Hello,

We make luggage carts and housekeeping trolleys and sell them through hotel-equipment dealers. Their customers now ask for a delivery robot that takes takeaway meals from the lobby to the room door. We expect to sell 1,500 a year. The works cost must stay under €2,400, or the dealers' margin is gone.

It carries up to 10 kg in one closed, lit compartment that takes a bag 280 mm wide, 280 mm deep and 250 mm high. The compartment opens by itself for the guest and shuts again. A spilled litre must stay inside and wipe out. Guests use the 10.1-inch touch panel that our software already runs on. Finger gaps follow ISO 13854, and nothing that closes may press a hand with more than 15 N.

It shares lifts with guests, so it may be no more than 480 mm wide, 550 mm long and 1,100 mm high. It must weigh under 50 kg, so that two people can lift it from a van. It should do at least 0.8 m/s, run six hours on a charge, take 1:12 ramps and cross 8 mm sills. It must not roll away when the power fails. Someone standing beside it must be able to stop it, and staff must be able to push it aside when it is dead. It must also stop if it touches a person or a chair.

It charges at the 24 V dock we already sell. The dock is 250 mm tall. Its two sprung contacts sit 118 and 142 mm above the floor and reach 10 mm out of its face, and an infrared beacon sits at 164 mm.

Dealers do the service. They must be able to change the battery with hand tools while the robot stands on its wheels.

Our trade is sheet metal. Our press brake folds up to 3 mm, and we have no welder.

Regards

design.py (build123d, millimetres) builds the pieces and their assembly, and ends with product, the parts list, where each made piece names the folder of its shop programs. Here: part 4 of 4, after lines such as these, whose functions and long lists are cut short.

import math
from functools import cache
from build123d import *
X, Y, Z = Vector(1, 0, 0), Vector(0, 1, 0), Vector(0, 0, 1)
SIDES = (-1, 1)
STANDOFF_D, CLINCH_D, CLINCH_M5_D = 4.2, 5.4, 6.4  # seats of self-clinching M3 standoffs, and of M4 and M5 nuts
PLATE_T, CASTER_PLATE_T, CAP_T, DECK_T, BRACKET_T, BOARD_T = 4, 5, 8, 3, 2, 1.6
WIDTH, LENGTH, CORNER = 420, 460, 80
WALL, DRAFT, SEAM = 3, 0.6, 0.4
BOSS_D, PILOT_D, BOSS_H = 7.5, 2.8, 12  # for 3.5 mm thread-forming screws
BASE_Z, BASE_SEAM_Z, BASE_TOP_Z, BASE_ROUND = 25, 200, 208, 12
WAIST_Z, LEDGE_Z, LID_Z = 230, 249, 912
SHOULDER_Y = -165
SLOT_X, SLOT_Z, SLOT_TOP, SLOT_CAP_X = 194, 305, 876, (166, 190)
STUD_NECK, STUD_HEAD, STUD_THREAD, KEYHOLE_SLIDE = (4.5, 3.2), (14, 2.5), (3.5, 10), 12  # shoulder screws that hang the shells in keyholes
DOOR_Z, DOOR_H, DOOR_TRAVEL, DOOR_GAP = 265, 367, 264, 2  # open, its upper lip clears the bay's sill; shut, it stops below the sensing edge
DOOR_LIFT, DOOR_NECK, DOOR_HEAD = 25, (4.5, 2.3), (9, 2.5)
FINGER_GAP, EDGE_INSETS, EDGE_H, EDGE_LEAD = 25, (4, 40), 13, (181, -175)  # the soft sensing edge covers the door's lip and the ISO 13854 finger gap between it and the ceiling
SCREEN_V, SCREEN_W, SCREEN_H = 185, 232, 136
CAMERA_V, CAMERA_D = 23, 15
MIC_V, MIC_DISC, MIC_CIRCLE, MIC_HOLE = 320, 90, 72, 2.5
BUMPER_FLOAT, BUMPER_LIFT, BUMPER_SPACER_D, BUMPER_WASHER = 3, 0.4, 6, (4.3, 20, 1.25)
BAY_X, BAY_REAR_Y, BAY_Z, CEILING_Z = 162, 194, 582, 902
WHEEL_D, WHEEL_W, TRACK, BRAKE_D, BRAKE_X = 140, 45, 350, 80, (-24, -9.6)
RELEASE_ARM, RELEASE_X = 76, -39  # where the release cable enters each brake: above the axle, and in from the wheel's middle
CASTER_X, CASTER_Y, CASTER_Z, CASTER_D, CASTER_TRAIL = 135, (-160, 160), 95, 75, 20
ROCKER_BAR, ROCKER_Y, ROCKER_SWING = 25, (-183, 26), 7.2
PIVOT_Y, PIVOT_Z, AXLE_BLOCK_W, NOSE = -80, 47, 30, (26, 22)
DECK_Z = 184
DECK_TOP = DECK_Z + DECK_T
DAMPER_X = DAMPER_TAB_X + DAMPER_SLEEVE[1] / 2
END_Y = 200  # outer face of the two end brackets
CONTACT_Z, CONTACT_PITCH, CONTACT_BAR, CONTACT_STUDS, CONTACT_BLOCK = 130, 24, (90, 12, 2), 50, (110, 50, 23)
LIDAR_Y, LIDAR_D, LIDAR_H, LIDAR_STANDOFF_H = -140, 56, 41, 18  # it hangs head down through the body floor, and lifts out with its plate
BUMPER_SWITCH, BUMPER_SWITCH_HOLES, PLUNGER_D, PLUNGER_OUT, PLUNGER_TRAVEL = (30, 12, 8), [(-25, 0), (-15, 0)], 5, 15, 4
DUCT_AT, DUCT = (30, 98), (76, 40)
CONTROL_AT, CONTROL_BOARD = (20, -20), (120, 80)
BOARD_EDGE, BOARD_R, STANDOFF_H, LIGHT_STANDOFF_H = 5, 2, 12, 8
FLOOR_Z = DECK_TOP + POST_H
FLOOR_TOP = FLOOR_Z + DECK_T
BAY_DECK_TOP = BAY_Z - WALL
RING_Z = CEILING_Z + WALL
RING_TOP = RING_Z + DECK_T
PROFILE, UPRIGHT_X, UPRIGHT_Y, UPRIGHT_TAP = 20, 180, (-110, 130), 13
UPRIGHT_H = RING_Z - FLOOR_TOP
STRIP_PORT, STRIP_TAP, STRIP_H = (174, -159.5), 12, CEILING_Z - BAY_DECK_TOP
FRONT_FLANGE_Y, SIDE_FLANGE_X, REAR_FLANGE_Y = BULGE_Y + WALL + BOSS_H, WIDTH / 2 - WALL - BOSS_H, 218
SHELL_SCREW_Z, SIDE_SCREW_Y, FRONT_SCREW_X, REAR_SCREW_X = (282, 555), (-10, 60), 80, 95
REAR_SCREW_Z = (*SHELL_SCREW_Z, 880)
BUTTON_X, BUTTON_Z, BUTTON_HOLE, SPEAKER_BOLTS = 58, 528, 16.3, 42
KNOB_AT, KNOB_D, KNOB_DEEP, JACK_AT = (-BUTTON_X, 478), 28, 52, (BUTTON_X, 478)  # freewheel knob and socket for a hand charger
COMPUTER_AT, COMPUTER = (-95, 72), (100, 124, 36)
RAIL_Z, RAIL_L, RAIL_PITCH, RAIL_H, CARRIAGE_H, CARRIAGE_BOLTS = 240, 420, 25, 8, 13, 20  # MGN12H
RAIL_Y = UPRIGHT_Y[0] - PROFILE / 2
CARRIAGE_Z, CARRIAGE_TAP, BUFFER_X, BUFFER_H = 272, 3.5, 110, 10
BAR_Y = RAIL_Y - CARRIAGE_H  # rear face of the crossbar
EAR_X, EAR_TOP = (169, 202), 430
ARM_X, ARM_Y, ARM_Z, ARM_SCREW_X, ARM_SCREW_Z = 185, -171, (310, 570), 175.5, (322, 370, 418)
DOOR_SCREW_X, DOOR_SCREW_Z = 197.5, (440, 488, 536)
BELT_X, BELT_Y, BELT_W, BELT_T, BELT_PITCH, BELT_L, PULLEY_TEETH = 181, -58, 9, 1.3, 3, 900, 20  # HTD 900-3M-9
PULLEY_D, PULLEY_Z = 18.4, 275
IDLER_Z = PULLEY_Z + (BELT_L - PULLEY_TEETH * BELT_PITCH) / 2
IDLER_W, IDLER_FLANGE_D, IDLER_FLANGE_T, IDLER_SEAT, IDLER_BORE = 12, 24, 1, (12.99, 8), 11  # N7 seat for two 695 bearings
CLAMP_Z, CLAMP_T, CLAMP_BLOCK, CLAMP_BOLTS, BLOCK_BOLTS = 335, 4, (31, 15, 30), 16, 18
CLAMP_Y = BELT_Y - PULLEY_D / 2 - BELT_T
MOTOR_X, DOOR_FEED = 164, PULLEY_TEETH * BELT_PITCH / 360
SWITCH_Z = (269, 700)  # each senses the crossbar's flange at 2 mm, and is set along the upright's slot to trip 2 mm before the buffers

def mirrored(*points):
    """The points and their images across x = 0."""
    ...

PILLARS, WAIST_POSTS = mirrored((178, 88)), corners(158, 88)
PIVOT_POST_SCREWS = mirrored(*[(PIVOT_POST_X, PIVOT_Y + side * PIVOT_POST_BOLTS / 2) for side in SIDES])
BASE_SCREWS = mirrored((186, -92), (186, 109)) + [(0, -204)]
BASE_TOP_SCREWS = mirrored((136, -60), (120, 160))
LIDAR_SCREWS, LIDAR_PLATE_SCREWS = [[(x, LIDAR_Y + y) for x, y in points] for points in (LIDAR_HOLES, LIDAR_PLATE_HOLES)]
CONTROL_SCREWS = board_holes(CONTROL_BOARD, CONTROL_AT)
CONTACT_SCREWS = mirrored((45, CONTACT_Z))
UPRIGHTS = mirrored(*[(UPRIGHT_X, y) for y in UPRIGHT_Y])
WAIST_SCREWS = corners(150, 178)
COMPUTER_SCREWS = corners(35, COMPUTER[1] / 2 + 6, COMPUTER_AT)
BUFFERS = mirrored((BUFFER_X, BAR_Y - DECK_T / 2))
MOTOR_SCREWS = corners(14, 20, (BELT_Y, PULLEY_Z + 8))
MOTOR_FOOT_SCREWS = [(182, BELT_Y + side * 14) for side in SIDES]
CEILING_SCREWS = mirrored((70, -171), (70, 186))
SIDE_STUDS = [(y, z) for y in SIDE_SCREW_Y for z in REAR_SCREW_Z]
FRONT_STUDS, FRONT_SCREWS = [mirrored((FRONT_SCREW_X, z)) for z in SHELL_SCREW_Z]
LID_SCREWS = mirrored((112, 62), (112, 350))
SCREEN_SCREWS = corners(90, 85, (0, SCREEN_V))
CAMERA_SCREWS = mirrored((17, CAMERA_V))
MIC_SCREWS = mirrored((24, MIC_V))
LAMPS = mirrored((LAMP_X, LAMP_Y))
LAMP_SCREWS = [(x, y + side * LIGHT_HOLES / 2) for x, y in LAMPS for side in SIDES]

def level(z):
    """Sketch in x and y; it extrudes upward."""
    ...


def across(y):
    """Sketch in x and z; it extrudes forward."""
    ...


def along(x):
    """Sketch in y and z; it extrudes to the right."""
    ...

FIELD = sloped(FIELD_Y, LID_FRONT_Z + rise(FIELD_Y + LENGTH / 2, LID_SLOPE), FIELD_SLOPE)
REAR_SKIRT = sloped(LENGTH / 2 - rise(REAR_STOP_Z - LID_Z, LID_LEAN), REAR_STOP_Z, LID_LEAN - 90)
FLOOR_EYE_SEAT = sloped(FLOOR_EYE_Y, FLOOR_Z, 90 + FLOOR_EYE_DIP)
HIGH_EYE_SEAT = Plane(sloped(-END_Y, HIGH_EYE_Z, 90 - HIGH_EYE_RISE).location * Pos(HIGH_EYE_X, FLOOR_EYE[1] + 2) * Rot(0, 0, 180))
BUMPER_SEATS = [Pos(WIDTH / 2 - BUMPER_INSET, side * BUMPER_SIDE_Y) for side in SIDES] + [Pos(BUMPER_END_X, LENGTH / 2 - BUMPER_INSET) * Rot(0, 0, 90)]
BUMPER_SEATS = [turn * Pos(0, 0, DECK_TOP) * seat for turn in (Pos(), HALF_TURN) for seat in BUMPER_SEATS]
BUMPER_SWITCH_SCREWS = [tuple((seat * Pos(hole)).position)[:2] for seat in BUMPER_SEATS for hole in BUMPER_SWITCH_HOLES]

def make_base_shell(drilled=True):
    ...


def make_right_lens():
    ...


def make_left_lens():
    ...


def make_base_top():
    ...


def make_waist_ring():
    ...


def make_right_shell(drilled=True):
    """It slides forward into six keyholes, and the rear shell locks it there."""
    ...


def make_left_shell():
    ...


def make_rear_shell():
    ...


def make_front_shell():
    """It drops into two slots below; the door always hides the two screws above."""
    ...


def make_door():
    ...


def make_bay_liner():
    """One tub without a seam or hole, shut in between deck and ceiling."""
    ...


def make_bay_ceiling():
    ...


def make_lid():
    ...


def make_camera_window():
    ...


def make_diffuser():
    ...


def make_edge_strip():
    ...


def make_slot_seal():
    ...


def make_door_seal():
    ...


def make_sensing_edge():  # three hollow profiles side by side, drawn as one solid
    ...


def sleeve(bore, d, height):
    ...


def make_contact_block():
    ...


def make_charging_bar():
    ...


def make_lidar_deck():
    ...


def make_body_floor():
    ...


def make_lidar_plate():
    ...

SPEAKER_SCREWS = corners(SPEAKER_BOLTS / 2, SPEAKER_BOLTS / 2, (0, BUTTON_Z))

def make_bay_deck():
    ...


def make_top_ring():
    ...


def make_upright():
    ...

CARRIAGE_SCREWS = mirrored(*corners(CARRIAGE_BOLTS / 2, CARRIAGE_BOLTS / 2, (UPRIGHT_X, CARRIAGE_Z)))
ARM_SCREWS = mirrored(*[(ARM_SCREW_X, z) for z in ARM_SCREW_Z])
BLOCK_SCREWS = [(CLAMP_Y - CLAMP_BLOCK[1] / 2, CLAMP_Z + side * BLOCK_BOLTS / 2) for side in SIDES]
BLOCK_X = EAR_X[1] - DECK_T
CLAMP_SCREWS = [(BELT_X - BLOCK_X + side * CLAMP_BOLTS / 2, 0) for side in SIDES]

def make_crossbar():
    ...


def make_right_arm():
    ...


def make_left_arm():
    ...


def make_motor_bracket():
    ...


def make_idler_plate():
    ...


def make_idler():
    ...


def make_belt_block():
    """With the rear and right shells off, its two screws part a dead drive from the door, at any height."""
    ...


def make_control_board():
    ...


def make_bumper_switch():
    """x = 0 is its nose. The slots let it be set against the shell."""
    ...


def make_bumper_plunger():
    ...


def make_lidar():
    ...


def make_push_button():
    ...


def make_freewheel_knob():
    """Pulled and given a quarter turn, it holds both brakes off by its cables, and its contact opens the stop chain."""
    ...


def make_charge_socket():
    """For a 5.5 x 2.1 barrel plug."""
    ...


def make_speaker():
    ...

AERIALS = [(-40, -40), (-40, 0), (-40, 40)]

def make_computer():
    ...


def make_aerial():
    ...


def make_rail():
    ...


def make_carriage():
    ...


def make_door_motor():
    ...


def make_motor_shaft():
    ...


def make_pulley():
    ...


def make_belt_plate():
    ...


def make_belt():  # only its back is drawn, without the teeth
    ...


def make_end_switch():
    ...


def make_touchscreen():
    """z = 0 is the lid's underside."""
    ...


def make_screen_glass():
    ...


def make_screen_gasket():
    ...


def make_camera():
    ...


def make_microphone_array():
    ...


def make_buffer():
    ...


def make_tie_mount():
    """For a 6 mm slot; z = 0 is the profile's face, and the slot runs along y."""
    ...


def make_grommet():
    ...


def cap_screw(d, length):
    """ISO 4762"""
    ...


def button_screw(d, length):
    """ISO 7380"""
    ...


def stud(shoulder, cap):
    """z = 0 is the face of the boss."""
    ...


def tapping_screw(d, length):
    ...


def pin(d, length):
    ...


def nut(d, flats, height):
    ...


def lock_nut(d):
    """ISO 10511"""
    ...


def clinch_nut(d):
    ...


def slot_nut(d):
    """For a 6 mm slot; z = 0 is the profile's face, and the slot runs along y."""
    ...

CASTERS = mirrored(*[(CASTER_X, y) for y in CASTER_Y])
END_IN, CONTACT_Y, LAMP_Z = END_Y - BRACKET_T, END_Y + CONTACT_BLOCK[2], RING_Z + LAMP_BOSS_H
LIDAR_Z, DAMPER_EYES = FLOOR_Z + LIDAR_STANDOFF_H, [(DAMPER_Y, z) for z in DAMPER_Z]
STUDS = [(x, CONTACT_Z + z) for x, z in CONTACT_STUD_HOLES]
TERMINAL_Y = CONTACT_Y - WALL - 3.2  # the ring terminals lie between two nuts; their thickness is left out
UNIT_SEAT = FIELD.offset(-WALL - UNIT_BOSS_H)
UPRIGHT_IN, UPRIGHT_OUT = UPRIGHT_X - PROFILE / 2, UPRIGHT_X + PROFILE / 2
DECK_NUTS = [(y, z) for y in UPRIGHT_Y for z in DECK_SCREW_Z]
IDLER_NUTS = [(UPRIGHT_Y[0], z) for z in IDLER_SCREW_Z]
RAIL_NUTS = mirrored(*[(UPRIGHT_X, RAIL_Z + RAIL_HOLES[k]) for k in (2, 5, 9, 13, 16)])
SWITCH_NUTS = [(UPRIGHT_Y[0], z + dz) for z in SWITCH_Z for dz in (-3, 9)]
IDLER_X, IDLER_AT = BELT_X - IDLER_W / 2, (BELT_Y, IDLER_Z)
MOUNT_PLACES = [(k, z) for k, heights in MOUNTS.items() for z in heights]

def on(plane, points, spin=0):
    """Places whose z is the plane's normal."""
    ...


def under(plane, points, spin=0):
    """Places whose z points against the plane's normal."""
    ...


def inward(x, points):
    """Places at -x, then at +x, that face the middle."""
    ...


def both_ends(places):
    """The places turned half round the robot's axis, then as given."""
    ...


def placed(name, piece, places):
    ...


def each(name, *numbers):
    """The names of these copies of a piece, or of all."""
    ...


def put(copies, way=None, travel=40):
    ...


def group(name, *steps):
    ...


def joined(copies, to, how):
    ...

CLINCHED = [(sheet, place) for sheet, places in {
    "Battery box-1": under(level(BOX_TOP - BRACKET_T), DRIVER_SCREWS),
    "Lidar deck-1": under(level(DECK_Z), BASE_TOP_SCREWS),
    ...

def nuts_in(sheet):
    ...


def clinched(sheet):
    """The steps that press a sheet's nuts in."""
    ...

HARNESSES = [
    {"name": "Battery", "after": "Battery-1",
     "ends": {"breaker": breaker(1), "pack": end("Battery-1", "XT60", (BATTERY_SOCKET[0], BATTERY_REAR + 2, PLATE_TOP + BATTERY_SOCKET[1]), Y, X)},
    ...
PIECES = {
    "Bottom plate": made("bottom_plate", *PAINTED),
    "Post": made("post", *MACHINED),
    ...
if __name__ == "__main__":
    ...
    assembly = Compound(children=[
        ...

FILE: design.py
        *placed("Contact block", make_contact_block(), under(across(END_Y), [(0, CONTACT_Z)])),  # Contact block
        *placed("Contact block screw", tapping_screw(3.5, 13), on(across(END_IN), CONTACT_SCREWS)),  # Contact block screw
        *placed("Charging bar", make_charging_bar(), under(across(CONTACT_Y), [(0, CONTACT_Z + side * CONTACT_PITCH / 2) for side in SIDES])),  # Charging bar
        *placed("Contact stud", pin(4, 15), on(across(CONTACT_Y + CONTACT_BAR[2]), STUDS)),  # Contact stud
        *placed("Contact nut", nut(4, 7, 3.2), on(across(CONTACT_Y - WALL), STUDS)),  # Contact nut
        *placed("Terminal nut", lock_nut(4), on(across(TERMINAL_Y), STUDS[::2])),  # Terminal nut
        *placed("Lidar deck", make_lidar_deck(), [Pos(0, 0, DECK_Z)]),  # Lidar deck
        *placed("Deck screw", cap_screw(6, 16), on(level(DECK_TOP), PILLARS + PIVOT_POST_SCREWS)),  # Deck screw
        *placed("Waist post screw", cap_screw(6, 16), under(level(DECK_Z), WAIST_POSTS) + on(level(FLOOR_TOP), WAIST_POSTS)),  # Waist post screw
        *placed("Lidar", make_lidar(), under(level(LIDAR_Z), [(0, LIDAR_Y)])),  # Lidar
        *placed("Lidar screw", cap_screw(3, 8), on(level(LIDAR_Z + BRACKET_T), LIDAR_SCREWS)),  # Lidar screw
        *placed("Lidar plate", make_lidar_plate(), [Pos(0, LIDAR_Y, LIDAR_Z)]),  # Lidar plate
        *placed("Lidar standoff", sleeve(3, STANDOFF_D, LIDAR_STANDOFF_H), on(level(FLOOR_Z), LIDAR_PLATE_SCREWS)),  # Lidar standoff
        *placed("Lidar plate screw", button_screw(3, 6), on(level(LIDAR_Z + BRACKET_T), LIDAR_PLATE_SCREWS)),  # Lidar plate screw
        *placed("Grommet", make_grommet(), [Pos(*DUCT_AT, z) for z in (DECK_Z, FLOOR_Z)]),  # Grommet
        *placed("Clinch nut", clinch_nut(4), [place for sheet, place in CLINCHED]),  # Clinch nut
        *placed("Base shell", make_base_shell(), [Pos()]),  # Base shell
        *placed("Base screw", button_screw(4, 8), under(level(BASE_Z - BUMPER_WASHER[2]), BASE_SCREWS)),  # Base screw
        *placed("Bumper spacer", sleeve(4.2, BUMPER_SPACER_D, WALL), on(level(BASE_Z), BASE_SCREWS)),  # Bumper spacer
        *placed("Bumper washer", sleeve(*BUMPER_WASHER), under(level(BASE_Z), BASE_SCREWS)),  # Bumper washer
        *placed("Bumper switch", make_bumper_switch(), BUMPER_SEATS),  # Bumper switch
        *placed("Bumper plunger", make_bumper_plunger(), BUMPER_SEATS),  # Bumper plunger
        *placed("Bumper switch screw", button_screw(3, 12), on(level(DECK_TOP + BUMPER_SWITCH[2]), BUMPER_SWITCH_SCREWS)),  # Bumper switch screw
        *placed("Right lens", make_right_lens(), both_ends([Pos()])),  # Right lens
        *placed("Left lens", make_left_lens(), both_ends([Pos()])),  # Left lens
        *placed("Base top", make_base_top(), [Pos()]),  # Base top
        *placed("Base top screw", button_screw(4, 8), on(level(DECK_TOP + WALL), BASE_TOP_SCREWS)),  # Base top screw
        *placed("Waist ring", make_waist_ring(), [Pos()]),  # Waist ring
        *placed("Waist ring screw", button_screw(4, 8), on(level(FLOOR_TOP + WALL), WAIST_SCREWS)),  # Waist ring screw
        *placed("Front shell", make_front_shell(), [Pos()]),  # Front shell
        *placed("Front shell screw", button_screw(4, 8), on(across(FRONT_FLANGE_Y - WALL), FRONT_SCREWS)),  # Front shell screw
        *placed("Left shell", make_left_shell(), [Pos()]),  # Left shell
        *placed("Right shell", make_right_shell(), [Pos()]),  # Right shell
        *placed("Shell stud", stud(STUD_NECK, STUD_HEAD), inward(SIDE_FLANGE_X, SIDE_STUDS) + under(across(FRONT_FLANGE_Y), FRONT_STUDS)),  # Shell stud
        *placed("Rear shell", make_rear_shell(), [Pos()]),  # Rear shell
        *placed("Rear shell screw", button_screw(4, 8), under(across(REAR_FLANGE_Y + WALL), mirrored(*[(REAR_SCREW_X, z) for z in REAR_SCREW_Z]))),  # Rear shell screw
        *placed("Slot seal", make_slot_seal(), under(across(SHOULDER_Y + WALL + 0.2), mirrored((ARM_X + BRACKET_T + 8, (SLOT_Z + SLOT_TOP) / 2)))),  # Slot seal
        *placed("Bay liner", make_bay_liner(), [Pos()]),  # Bay liner
        *placed("Edge strip", make_edge_strip(), [Pos(-STRIP_PORT[0], STRIP_PORT[1], CEILING_Z) * Rot(0, 180, 0), Pos(*STRIP_PORT, BAY_DECK_TOP)]),  # Edge strip
        *placed("Strip screw", button_screw(4, 12), under(level(BAY_DECK_TOP - DECK_T), mirrored(STRIP_PORT)) + on(level(RING_TOP), mirrored(STRIP_PORT))),  # Strip screw
        *placed("Bay ceiling", make_bay_ceiling(), [Pos()]),  # Bay ceiling
        *placed("Ceiling screw", button_screw(4, 8), under(level(CEILING_Z), CEILING_SCREWS)),  # Ceiling screw
        *placed("Diffuser", make_diffuser(), on(level(RING_Z), LAMPS)),  # Diffuser
        *placed("Lamp screw", tapping_screw(2.9, 9.5), on(level(LAMP_Z + BOARD_T), LAMP_SCREWS)),  # Lamp screw
        *placed("Door seal", make_door_seal(), [Pos(0, 0, LID_Z - EDGE_H)]),  # Door seal
        *placed("Sensing edge", make_sensing_edge(), [Pos(0, 0, LID_Z)]),  # Sensing edge
        *placed("Door", make_door(), [Pos()]),  # Door
        *placed("Door screw", stud(DOOR_NECK, DOOR_HEAD), under(across(ARM_Y), mirrored(*[(DOOR_SCREW_X, z) for z in DOOR_SCREW_Z]))),  # Door screw
        *placed("Lid", make_lid(), [Pos()]),  # Lid
        *placed("Lid screw", tapping_screw(3.5, 13), under(FIELD.offset(-2 * WALL - BOSS_H), LID_SCREWS)),  # Lid screw
        *placed("Touchscreen", make_touchscreen(), on(FIELD.offset(-WALL), [(0, SCREEN_V)])),  # Touchscreen
        *placed("Screen glass", make_screen_glass(), on(FIELD.offset(-WALL), [(0, SCREEN_V)])),  # Screen glass
        *placed("Screen gasket", make_screen_gasket(), under(FIELD.offset(-WALL), [(0, SCREEN_V)])),  # Screen gasket
        *placed("Screen screw", tapping_screw(2.9, 9.5), under(UNIT_SEAT.offset(-2), SCREEN_SCREWS)),  # Screen screw
        *placed("Camera", make_camera(), on(UNIT_SEAT, [(0, CAMERA_V)])),  # Camera
        *placed("Camera window", make_camera_window(), on(FIELD.offset(-1), [(0, CAMERA_V)])),  # Camera window
        *placed("Microphone array", make_microphone_array(), on(UNIT_SEAT, [(0, MIC_V)])),  # Microphone array
        *placed("Module screw", tapping_screw(2.9, 9.5), under(UNIT_SEAT.offset(-BOARD_T), CAMERA_SCREWS + MIC_SCREWS)),  # Module screw
        *placed("Body floor", make_body_floor(), [Pos()]),  # Body floor
        *placed("Upright", make_upright(), on(level(FLOOR_TOP), UPRIGHTS)),  # Upright
        *placed("Upright screw", button_screw(5, 12), under(level(FLOOR_Z), UPRIGHTS) + on(level(RING_TOP), UPRIGHTS)),  # Upright screw
        *placed("Bay deck", make_bay_deck(), [Pos()]),  # Bay deck
        *placed("Bay deck screw", button_screw(5, 8), inward(UPRIGHT_IN - DECK_T, DECK_NUTS)),  # Bay deck screw
        *placed("Slot nut M5", slot_nut(5), inward(UPRIGHT_IN, DECK_NUTS) + on(along(UPRIGHT_OUT), IDLER_NUTS)),  # Slot nut M5
        *placed("Tie mount", make_tie_mount(), [Pos(*UPRIGHTS[k - 1], z) * Pos(0, PROFILE / 2) * Rot(-90, 0, 0) for k, z in MOUNT_PLACES]),  # Tie mount
        *placed("Top ring", make_top_ring(), [Pos()]),  # Top ring
        *placed("Control board", make_control_board(), [Pos(*CONTROL_AT, FLOOR_Z + STANDOFF_H)]),  # Control board
        *placed("Control standoff", sleeve(3, STANDOFF_D, STANDOFF_H), on(level(FLOOR_Z), CONTROL_SCREWS)),  # Control standoff
        *placed("Control board screw", button_screw(3, 6), on(level(FLOOR_Z + STANDOFF_H + BOARD_T), CONTROL_SCREWS)),  # Control board screw
        *placed("Computer", make_computer(), [Pos(*COMPUTER_AT, FLOOR_TOP)]),  # Computer
        *placed("Computer screw", button_screw(4, 8), on(level(FLOOR_TOP + 3), COMPUTER_SCREWS)),  # Computer screw
        *placed("Aerial", make_aerial(), [Pos(COMPUTER_AT[0] + x, COMPUTER_AT[1] + y, FLOOR_TOP + COMPUTER[2] - 6) for x, y in AERIALS]),  # Aerial
        *placed("Power button", make_push_button(), under(across(REAR_FLANGE_Y), [(BUTTON_X, BUTTON_Z)])),  # Power button
        *placed("Release button", make_push_button(), under(across(REAR_FLANGE_Y), [(-BUTTON_X, BUTTON_Z)])),  # Release button
        *placed("Freewheel knob", make_freewheel_knob(), under(across(REAR_FLANGE_Y), [KNOB_AT])),  # Freewheel knob
        *placed("Charge socket", make_charge_socket(), under(across(REAR_FLANGE_Y), [JACK_AT])),  # Charge socket
        *placed("Charge socket nut", nut(8, 11, 2.5), on(across(REAR_FLANGE_Y - DECK_T), [JACK_AT])),  # Charge socket nut
        *placed("Button nut", nut(16, 19, 3), on(across(REAR_FLANGE_Y - DECK_T), mirrored((BUTTON_X, BUTTON_Z)) + [KNOB_AT])),  # Button nut
        *placed("Speaker", make_speaker(), on(across(REAR_FLANGE_Y - DECK_T), [(0, BUTTON_Z)])),  # Speaker
        *placed("Speaker screw", button_screw(3, 6), on(across(REAR_FLANGE_Y - DECK_T - 2), SPEAKER_SCREWS)),  # Speaker screw
        *placed("Rail", make_rail(), on(level(RAIL_Z), mirrored((UPRIGHT_X, RAIL_Y)))),  # Rail
        *placed("Carriage", make_carriage(), on(level(CARRIAGE_Z), mirrored((UPRIGHT_X, RAIL_Y)))),  # Carriage
        *placed("Rail screw", cap_screw(3, 8), on(across(RAIL_Y - 3.5), RAIL_NUTS)),  # Rail screw
        *placed("Slot nut M3", slot_nut(3), on(across(RAIL_Y), RAIL_NUTS) + under(along(-UPRIGHT_OUT), SWITCH_NUTS)),  # Slot nut M3
        *placed("Crossbar", make_crossbar(), [Pos()]),  # Crossbar
        *placed("Carriage screw", cap_screw(3, 6), on(across(BAR_Y - DECK_T), CARRIAGE_SCREWS)),  # Carriage screw
        *placed("Left arm", make_left_arm(), [Pos()]),  # Left arm
        *placed("Right arm", make_right_arm(), [Pos()]),  # Right arm
        *placed("Arm screw", button_screw(4, 8), on(across(BAR_Y - DECK_T - BRACKET_T), ARM_SCREWS)),  # Arm screw
        *placed("Buffer", make_buffer(), under(level(FLOOR_TOP), BUFFERS) + on(level(BAY_DECK_TOP - DECK_T), BUFFERS)),  # Buffer
        *placed("Motor bracket", make_motor_bracket(), [Pos()]),  # Motor bracket
        *placed("Motor bracket screw", button_screw(4, 8), on(level(FLOOR_TOP + BRACKET_T), MOTOR_FOOT_SCREWS)),  # Motor bracket screw
        *placed("Door motor", make_door_motor(), [Pos(MOTOR_X, BELT_Y, PULLEY_Z)]),  # Door motor
        *placed("Motor shaft", make_motor_shaft(), [Pos(MOTOR_X, BELT_Y, PULLEY_Z)]),  # Motor shaft
        *placed("Motor screw", button_screw(4, 8), on(along(MOTOR_X + BRACKET_T), MOTOR_SCREWS)),  # Motor screw
        *placed("Pulley", make_pulley(), [Pos(BELT_X, BELT_Y, PULLEY_Z)]),  # Pulley
        *placed("Set screw", pin(3, -4), under(across(BELT_Y + 7), [(BELT_X - 9.5, PULLEY_Z)])),  # Set screw
        *placed("Belt", make_belt(), [Pos(BELT_X, BELT_Y, PULLEY_Z)]),  # Belt
        *placed("Idler plate", make_idler_plate(), on(along(UPRIGHT_OUT), [IDLER_AT])),  # Idler plate
        *placed("Idler plate screw", button_screw(5, 8), on(along(UPRIGHT_OUT + DECK_T), IDLER_NUTS)),  # Idler plate screw
        *placed("Idler", make_idler(), on(along(IDLER_X), [IDLER_AT])),  # Idler
        *placed("Bearing inner", sleeve(5, 7.6, 4), on(along(IDLER_X), [IDLER_AT]) + on(along(IDLER_X + 4), [IDLER_AT])),  # Bearing inner
        *placed("Bearing outer", sleeve(7.7, 13, 4), on(along(IDLER_X), [IDLER_AT]) + on(along(IDLER_X + 4), [IDLER_AT])),  # Bearing outer
        *placed("Idler spacer", sleeve(5.2, 7, UPRIGHT_OUT - IDLER_X - IDLER_SEAT[1]), on(along(IDLER_X + IDLER_SEAT[1]), [IDLER_AT])),  # Idler spacer
        *placed("Idler screw", cap_screw(5, 30), under(along(IDLER_X - 1), [IDLER_AT])),  # Idler screw
        *placed("Idler nut", lock_nut(5), on(along(UPRIGHT_OUT + DECK_T), [IDLER_AT])),  # Idler nut
        *placed("Idler shim", sleeve(5.2, 7, 1), under(along(IDLER_X), [IDLER_AT])),  # Idler shim
        *placed("Belt block", make_belt_block(), [Pos(BLOCK_X, CLAMP_Y - CLAMP_BLOCK[1] / 2, CLAMP_Z)]),  # Belt block
        *placed("Belt block screw", button_screw(4, 8), on(along(EAR_X[1]), BLOCK_SCREWS)),  # Belt block screw
        *placed("Belt plate", make_belt_plate(), under(across(CLAMP_Y + BELT_T), [(BELT_X, CLAMP_Z)])),  # Belt plate
        *placed("Belt plate screw", cap_screw(3, 10), under(across(CLAMP_Y + BELT_T + CLAMP_T), [(BLOCK_X + x, CLAMP_Z) for x, z in CLAMP_SCREWS])),  # Belt plate screw
        *placed("End switch", make_end_switch(), under(along(-UPRIGHT_OUT), [(UPRIGHT_Y[0], z) for z in SWITCH_Z], 180)),  # End switch
        *placed("End switch screw", cap_screw(3, 8), under(along(-UPRIGHT_OUT - 3.5), SWITCH_NUTS)),  # End switch screw
    ])

    WHEELS = [("left", 1, -1), ("right", 2, 1)]  # name, number of its copies, side
    UP = FIELD.z_dir

    def caster(k):
        return put([f"Caster top-{k}", f"Caster fork-{k}", f"Caster wheel-{k}"], -Z)

    def drive_unit(name, k, side):
        two, four = (2 * k - 1, 2 * k), range(4 * k - 3, 4 * k + 1)
        return group(f"{name} drive", put(f"Axle block-{k}"), put(f"Bush-{two[0]}", -X), put(f"Bush-{two[1]}", X),
                     put(f"Rocker-{k}", Z), put(f"Caster pad-{k}", -Z), put(each("Axle block screw", *two) + each("Caster pad screw", *two), Z),
                     caster(k), put(each("Caster screw", *four), -Z, 100),
                     put([f"Hub stator-{k}", f"Wheel brake-{k}", f"Hub rotor-{k}", f"Tyre-{k}"], side * X, 60), put(f"Axle cap-{k}", -Z, 80), put(each("Axle screw", *four), -Z, 80),
                     put([f"Damper tube-{k}", f"Damper rod-{k}", *each("Damper sleeve", k, k + 2)], -side * X), put(f"Damper screw-{k}", -side * X))

    def release_cable(name, side):
        """A Bowden cable from a wheel brake, up through the duct, to the freewheel knob."""
        x, y, z = DUCT_AT[0] + side * 28, DUCT_AT[1] + 1 - side * 7, WHEEL_D / 2 + RELEASE_ARM
        return {"d": 4, "finish": "black plastic", "through": [
            [f"{name} rocker", [side * (TRACK / 2 + RELEASE_X), 0, z], [-side, 0, 0]], ["frame", [x + side * 14, 52, z], [-side * 0.5, 1, 0]],
            ["frame", [x, y, DECK_TOP], [0, 0, 1]], ["frame", [x, y, FLOOR_TOP], [0, 0, 1]],
            ["frame", [KNOB_AT[0] + side * 2.5, REAR_FLANGE_Y - KNOB_DEEP - 50, KNOB_AT[1] - 55], [0, 0, 1]],
            ["frame", [KNOB_AT[0] + side * 2.5, REAR_FLANGE_Y - KNOB_DEEP, KNOB_AT[1]], [0, 1, 0]]]}

    def side_shell(name, k, side):
        return [group(f"{name} side", put(f"{name.capitalize()} shell-1"), put(f"Slot seal-{k}", Y, 20), put(each("Shell stud")[6 * k - 6:6 * k], -side * X)),
                {"put": [f"@{name} side"], "path": [[0, KEYHOLE_SLIDE, 0], [90 * side, 0, 0]]}]

    ORDER = [
        *[group(name, put(sheet), *clinched(sheet)) for name, sheet in (("crossbar", "Crossbar-1"), ("top ring", "Top ring-1"))],
        put("Bottom plate-1"),
        put(each("Caster post") + each("Hatch post") + each("Pillar") + each("Pivot post"), Z), put(each("Chassis screw"), -Z),
        put(each("Bump stop", 1, 2) + each("Cliff sensor"), Z), put(each("Cliff sensor screw"), Z),
        group("battery box", put("Battery box-1"), *clinched("Battery box-1"), put("Battery pad-1", -Z, 100), put("Wheel driver-1", Z), put(each("Driver screw"), Z)),
        put("@battery box", Z, 160), put(each("Box screw"), Z, 160),
        *[drive_unit(*wheel) for wheel in WHEELS], put("@left drive", Z, 200), put("Pivot screw-1", -X, 110), put("@right drive", Z, 200), put("Pivot screw-2", X, 110),
        group("front plate", put("Front plate-1"), put("Brake resistor-1", Z), put(each("Resistor screw"), Z)),
        group("rear casters", put("Caster plate-1"), put(each("Power standoff"), -Z), put(each("Bump stop", 3, 4), -Z), caster(3), caster(4), put(each("Caster screw")[8:], -Z, 100)),
        put("@front plate", Z, 100), put("@rear casters", Z, 200), put(each("Caster plate screw"), Z),
        group("front stop", put("Stop cup-1"), put("Stop button-1", -Y, 70), put("Stop nut-1", Y)),
        group("front end", put("Front bracket-1"), put(each("Light standoff")[:4] + each("Sonar standoff", 1, 2), Y), put(each("Light board", 1, 2) + ["Sonar-1"], -Y),
              put(each("Light screw")[:4] + each("Sonar screw", 1, 2), -Y), put("@front stop", -Y, 70), put(each("Stop cup screw"), Y)),
        group("contacts", put("Contact block-1"), put(each("Charging bar"), Y), put(each("Contact stud"), Y), put(each("Contact nut"), -Y)),
        group("rear end", put("Rear bracket-1"), put(each("Light standoff")[4:] + each("Sonar standoff", 3, 4), -Y), put(each("Light board", 3, 4) + ["Sonar-2", "Dock receiver-1"], Y),
              put(each("Light screw")[4:] + each("Sonar screw", 3, 4) + each("Dock receiver screw"), Y), put("@contacts", Y), put(each("Contact block screw"), -Y)),
        put("@front end", Z, 120), put("@rear end", Z, 120), put(each("End bracket screw"), Z, 120), put(each("Terminal nut"), -Y, 20),
        put("Depth camera-2", HIGH_EYE_SEAT.z_dir), put(each("Depth camera screw", 3, 4), -HIGH_EYE_SEAT.z_dir), put("Power board-1", Z, 100), put(each("Power board screw"), Z),
        group("deck", put("Lidar deck-1"), *clinched("Lidar deck-1"), put("Damper nut-1", X, 8), put("Damper nut-2", -X, 8), put("Grommet-1", Z), put(each("Post"), Z), put(each("Waist post screw")[:4], -Z),
              *[put(list(pair), Z) for pair in zip(each("Bumper switch"), each("Bumper plunger"))], put(each("Bumper switch screw"), Z)),
        put("@deck", Z, 80), put(each("Deck screw"), Z), put("Damper screw-3", -X), put("Damper screw-4", X), put("Base top-1", Z, 60), put(each("Base top screw"), Z, 60),
        group("door motor", put("Motor bracket-1"), put(["Door motor-1", "Motor shaft-1"], -X), put(each("Motor screw"), X)),
        group("tower", put("Body floor-1"), *clinched("Body floor-1"), put(each("Control standoff") + each("Lidar standoff"), -Z), put("Grommet-2", Z),
              put("Depth camera-1", FLOOR_EYE_SEAT.z_dir), put(each("Depth camera screw", 1, 2), -FLOOR_EYE_SEAT.z_dir), put("Waist ring-1", Z, 60), put(each("Waist ring screw"), Z),
              put(each("Upright"), Z), put(each("Upright screw")[:4], -Z), put(each("Buffer", 1, 2), Z)),
        put("@tower", Z, 60), put(each("Waist post screw")[4:], Z),
        group("lidar", put("Lidar plate-1"), put("Lidar-1", -Z), put(each("Lidar screw"), Z)), put("@lidar", Z, 60), put(each("Lidar plate screw"), Z),
        put(each("Slot nut M3") + each("Slot nut M5") + each("Tie mount"), Z, UPRIGHT_H),
        put("@door motor", Z, 60), put(each("Motor bracket screw"), Z), put("Pulley-1", X), put("Set screw-1", Y, 15),
        put(each("End switch"), -X), put(each("End switch screw"), -X),
        *[put([f"Rail-{k}", f"Carriage-{k}"], Z, UPRIGHT_H) for k in (1, 2)], put(each("Rail screw"), -Y),
        group("idler", put("Idler-1"), *[put([f"Bearing inner-{k}", f"Bearing outer-{k}"], -X) for k in (2, 1)], put("Idler shim-1", -X), put("Idler screw-1", -X),
              put("Idler spacer-1", X), put("Idler plate-1", X), put("Idler nut-1", X)),
        put("@crossbar", Z, UPRIGHT_H), put(each("Carriage screw"), -Y),
        put("@idler", X), put(each("Idler plate screw"), X), {"put": ["Belt-1"], "in_place": "wound"},  # an endless belt, looped on and tensioned by sliding the idler's plate
        put("Belt block-1", Z, 130), put(each("Belt block screw"), X), put("Belt plate-1", X), put(each("Belt plate screw"), Y),
        put(["Left arm-1", "Right arm-1"], -Y), put(each("Arm screw"), -Y),
        put("Control board-1", Z), put(each("Control board screw"), Z), put("Computer-1", Z), put(each("Computer screw"), Z), put(each("Aerial"), Z),
        group("bay deck", put("Bay deck-1"), *clinched("Bay deck-1"), put(each("Buffer", 3, 4), -Z),
              put(["Power button-1", "Release button-1", "Freewheel knob-1", "Charge socket-1"], Y, 60), put(each("Button nut") + ["Charge socket nut-1"], -Y, 60),
              put("Speaker-1", -Y), put(each("Speaker screw"), -Y), put("Bay liner-1", Z), put(each("Edge strip"), Z, STRIP_H), put(each("Strip screw", 1, 2), -Z)),
        put("@bay deck", Z, 420), put(each("Bay deck screw")[:4], X), put(each("Bay deck screw")[4:], -X),
        group("ceiling", put("Bay ceiling-1"), put(each("Diffuser"), Z), put("Sensing edge-1", -Z), put("Door seal-1", -Z), put(each("Light board", 5, 6), Z), put(each("Lamp screw"), Z),
              put("@top ring", Z, 100), put(each("Ceiling screw"), -Z)),
        put("@ceiling", Z, 60), put(each("Upright screw")[4:] + each("Strip screw", 3, 4), Z),
        group("front", put("Front shell-1"), put(each("Shell stud")[12:], Y)), {"put": ["@front"], "path": [[0, 0, 14], [0, -80, 0]]}, put(each("Front shell screw"), -Y),
        put("Door-1", -Y, 80), *[{"put": [screw], "path": [[0, 15, 0], [40 * SIDES[k % 2], 0, 0]]} for k, screw in enumerate(each("Door screw"))],
        *[step for wheel in WHEELS for step in side_shell(*wheel)],
        group("lid", put("Lid-1"), put("Camera window-1", UP), put("Screen gasket-1", -UP, 60), put(["Touchscreen-1", "Screen glass-1"], -UP, 60), put(each("Screen screw"), -UP),
              put(["Camera-1", "Microphone array-1"], -UP, 60), put(each("Module screw"), -UP),
              put("Stop button-2", REAR_SKIRT.z_dir), put("Stop nut-2", -REAR_SKIRT.z_dir), put("Stop head-2", REAR_SKIRT.z_dir)),
        put("@lid", Z, 80), put(each("Lid screw"), -UP, 70),
        put("Rear shell-1", Y), put(each("Rear shell screw"), Y),
        group("base shell", put("Base shell-1"), put(["Right lens-2", "Left lens-2"], -Y, 70), put(["Right lens-1", "Left lens-1"], Y, 70)),
        put("@base shell", -Z, 210), put(each("Bumper spacer"), -Z), put(each("Bumper washer"), -Z), put(each("Base screw"), -Z), put("Stop head-1", -Y),
        group("hatch", put("Battery hatch-1"), put("Breaker-1", -Y, 20), put(each("Breaker screw"), -Y)),
        put("Battery-1", Y, 340), put("@hatch", Y, 100), put(each("Hatch screw"), Y),
    ]

    BODIES = {
        "frame": [],
        "door": ["Crossbar-1", "Left arm-1", "Right arm-1", "Belt block-1", "Belt plate-1", *nuts_in("Crossbar-1"),
                 *[c for name in ("Carriage", "Carriage screw", "Arm screw", "Belt block screw", "Belt plate screw") for c in each(name)]],
        "door panel": ["Door-1", *each("Door screw")],
        "bumper": ["Base shell-1", *each("Right lens"), *each("Left lens")],
        "door pulley": ["Pulley-1", "Motor shaft-1", "Set screw-1"],
        "idler": ["Idler-1", *each("Bearing outer")],
        **{f"plunger {k}": [copy] for k, copy in enumerate(each("Bumper plunger"), 1)},
    }
    JOINTS = [
        {"name": "door", "type": "slide", "on": "frame", "moves": "door", "at": [UPRIGHT_X, RAIL_Y, CARRIAGE_Z], "axis": [0, 0, 1], "range": [0, DOOR_TRAVEL]},
        # a finger under the panel lifts it, and it falls back by its weight
        {"name": "door lift", "type": "slide", "on": "door", "moves": "door panel", "at": [DOOR_SCREW_X, ARM_Y, DOOR_SCREW_Z[1]], "axis": [0, 0, 1], "range": [0, DOOR_LIFT],
         "holds_by": "hand"},
        # the bumper floats as far sideways, onto its other four switches
        {"name": "bumper", "type": "slide", "on": "frame", "moves": "bumper", "at": [0, 0, BASE_Z], "axis": [0, 1, 0], "range": [-BUMPER_FLOAT, BUMPER_FLOAT]},
        *[{"name": f"plunger {k}", "type": "slide", "on": "frame", "moves": f"plunger {k}", "at": list((seat * Pos(0, 0, BUMPER_SWITCH[2] / 2)).position), "axis": [round(-c) for c in Plane(seat).x_dir],
           "range": [0, PLUNGER_TRAVEL]} for k, seat in enumerate(BUMPER_SEATS, 1)],
        {"name": "door pulley", "type": "hinge", "on": "frame", "moves": "door pulley", "at": [BELT_X, BELT_Y, PULLEY_Z], "axis": [-1, 0, 0]},
        {"name": "idler", "type": "hinge", "on": "frame", "moves": "idler", "at": [BELT_X, BELT_Y, IDLER_Z], "axis": [-1, 0, 0]},
    ]
    STOPS = [{"joint": "door", "at": 0, "between": ["Crossbar-1", "Buffer-1"]}, {"joint": "door", "at": DOOR_TRAVEL, "between": ["Crossbar-1", "Buffer-3"]}]
    STOPS += [{"joint": "door lift", "at": at, "between": ["Door screw-2", "Right arm-1"]} for at in (0, DOOR_LIFT)]
    STOPS += [{"joint": "bumper", "at": side * BUMPER_FLOAT, "between": ["Base shell-1", "Bumper spacer-1"]} for side in SIDES]
    STOPS += [{"joint": f"plunger {k}", "at": at, "between": list(pair)} for k, pair in enumerate(zip(each("Bumper plunger"), each("Bumper switch")), 1) for at in (0, PLUNGER_TRAVEL)]
    ON_ROCKER = {1: ("Rocker", "Axle block", "Axle cap", "Hub stator", "Wheel brake", "Caster pad", "Caster top", "Damper sleeve", "Damper screw"),
                 2: ("Bush", "Axle block screw", "Caster pad screw"), 4: ("Axle screw", "Caster screw")}

    for name, k, side in WHEELS:
        BODIES[f"{name} rocker"] = [f"{piece}-{i}" for count, pieces in ON_ROCKER.items() for piece in pieces for i in range(count * (k - 1) + 1, count * k + 1)]
        BODIES[f"{name} wheel"] = [f"Hub rotor-{k}", f"Tyre-{k}"]
        BODIES[f"{name} damper tube"], BODIES[f"{name} damper rod"] = [f"Damper tube-{k}"], [f"Damper rod-{k}"]
        JOINTS += [
            # a flat floor holds the rocker at 0; it swings on a sill or at a ramp's ends
            {"name": f"{name} rocker", "type": "hinge", "on": "frame", "moves": f"{name} rocker", "at": [side * CASTER_X, PIVOT_Y, PIVOT_Z], "axis": [1, 0, 0], "range": [-ROCKER_SWING, ROCKER_SWING]},
            {"name": f"{name} wheel", "type": "hinge", "on": f"{name} rocker", "moves": f"{name} wheel", "at": [side * TRACK / 2, 0, WHEEL_D / 2], "axis": [1, 0, 0]},
            {"name": f"{name} damper eye", "type": "hinge", "on": "frame", "moves": f"{name} damper tube", "at": [side * DAMPER_X, *DAMPER_EYES[1]], "axis": [1, 0, 0], "range": [-3, 3]},
            {"name": f"{name} damper", "type": "slide", "on": f"{name} damper tube", "moves": f"{name} damper rod", "at": [side * DAMPER_X, *DAMPER_EYES[0]], "axis": [0, 0, 1], "range": [-15, 15]},
        ]
        STOPS += [{"joint": f"{name} rocker", "at": at, "between": [f"Axle block-{k}", f"Bump stop-{stop}"]} for at, stop in ((-ROCKER_SWING, k), (ROCKER_SWING, k + 2))]
    for k, ((x, y), carrier) in enumerate(zip(CASTERS, ("left rocker", "right rocker", "frame", "frame")), 1):
        BODIES[f"caster fork {k}"], BODIES[f"caster wheel {k}"] = [f"Caster fork-{k}"], [f"Caster wheel-{k}"]
        JOINTS += [
            {"name": f"caster swivel {k}", "type": "hinge", "on": carrier, "moves": f"caster fork {k}", "at": [x, y, CASTER_Z - 6], "axis": [0, 0, 1]},
            {"name": f"caster wheel {k}", "type": "hinge", "on": f"caster fork {k}", "moves": f"caster wheel {k}", "at": [x, y + CASTER_TRAIL, CASTER_D / 2], "axis": [1, 0, 0]},
        ]

    product = {
        "name": "Hotel delivery robot",
        "yearly": 1500,
        "pieces": PIECES,
        "bodies": BODIES,
        "joints": JOINTS,
        "stops": STOPS,
        "loops": [{"between": [f"{name} damper rod", f"{name} rocker"], "at": [side * DAMPER_X, *DAMPER_EYES[0]], "axis": [1, 0, 0]} for name, k, side in WHEELS],
        "followers": [{"joint": f"plunger {k}", "between": [f"Bumper plunger-{k}", "Base shell-1"], "toward": -1} for k in (3, 6)],
        "cables": [release_cable(name, side) for name, k, side in WHEELS],
        "joins": [
            *joined(each("Bush", 1, 2), "Axle block-1", "press"), *joined(each("Bush", 3, 4), "Axle block-2", "press"),
            # standoffs, studs and nuts are self-clinching; the heads and grooves that the sheet flows round are left off
            *joined(each("Power standoff"), "Caster plate-1", "press"), *joined(each("Control standoff") + each("Lidar standoff"), "Body floor-1", "press"),
            *joined(each("Damper nut"), "Lidar deck-1", "press"),
            *joined(each("Light standoff")[:4] + each("Sonar standoff", 1, 2), "Front bracket-1", "press"), *joined(each("Light standoff")[4:] + each("Sonar standoff", 3, 4), "Rear bracket-1", "press"),
            *joined(each("Contact stud", 1, 2), "Charging bar-1", "press"), *joined(each("Contact stud", 3, 4), "Charging bar-2", "press"),
            *joined(each("Bearing outer"), "Idler-1", "press"),
            *[[f"Clinch nut-{k}", sheet, "press"] for k, (sheet, place) in enumerate(CLINCHED, 1)],
            *[[f"Tie mount-{i}", f"Upright-{k}", "clamp"] for i, (k, z) in enumerate(MOUNT_PLACES, 1)],  # they wedge in the slot with a quarter turn
            *joined(each("Right lens") + each("Left lens"), "Base shell-1", "glue"), *joined(each("Diffuser") + ["Sensing edge-1"], "Bay ceiling-1", "glue"), ["Door seal-1", "Sensing edge-1", "glue"],
            *joined(["Camera window-1", "Screen gasket-1"], "Lid-1", "glue"), *joined(each("Battery pad"), "Battery box-1", "glue"),
            ["Screen glass-1", "Touchscreen-1", "glue"],  # bonded by the screen's maker
            ["Slot seal-1", "Left shell-1", "glue"], ["Slot seal-2", "Right shell-1", "glue"],
            *joined(each("Buffer", 1, 2), "Body floor-1", "glue"), *joined(each("Buffer", 3, 4), "Bay deck-1", "glue"),
        ],
        "couples": [
            {"follows": "door pulley", "drive": "door", "ratio": 1 / DOOR_FEED, "between": ["Pulley-1", "Belt plate-1"], "belt": "Belt-1"},
            {"follows": "idler", "drive": "door pulley", "between": ["Idler-1", "Pulley-1"], "belt": "Belt-1"},
        ],
        "bends": [["Door seal-1", "Door-1"]],  # the shut door bends the lip
        "drives": [
            # the worm is the brake; the bridge allows 68 N up, 46 N more than the door weighs, and the sensing edge sends it back at 10 N
            {"joint": "door", "by": ["Door motor-1", "Motor shaft-1"], "rated": 45, "peak": 68, "speed": 110, "brake": True},
            *[{"joint": f"{name} wheel", "by": [f"Hub stator-{k}", f"Hub rotor-{k}"], "rated": 5, "peak": 9, "speed": 900, "brake": True} for name, k, side in WHEELS],
        ],
        "rolls": {"along": [0, -1, 0], "wheels": [[f"{name} wheel", f"Tyre-{k}"] for name, k, side in WHEELS] + [[f"caster wheel {k}", f"Caster wheel-{k}"] for k in range(1, 5)]},
        "tools": [{"on": "Bay liner-1", "at": [0, 0, BAY_Z], "payload_kg": 10}],
        "carries": [{"on": ["Bay liner-1"], "newtons": 100}],
        "harnesses": HARNESSES,
        "order": ORDER,
        "show": [
            {"light": True, "seconds": 0.3},
            {"move": {"door": DOOR_TRAVEL}, "seconds": 2.7},
            {"move": {"roll": 600}, "seconds": 1.8},
            {"move": {"door": 0}, "seconds": 2.7},
        ],
        "spec": {"size": [WIDTH, 484, 977], "grams": 42000, "volts": 24, "watts": 60, "run_hours": 6},
    }
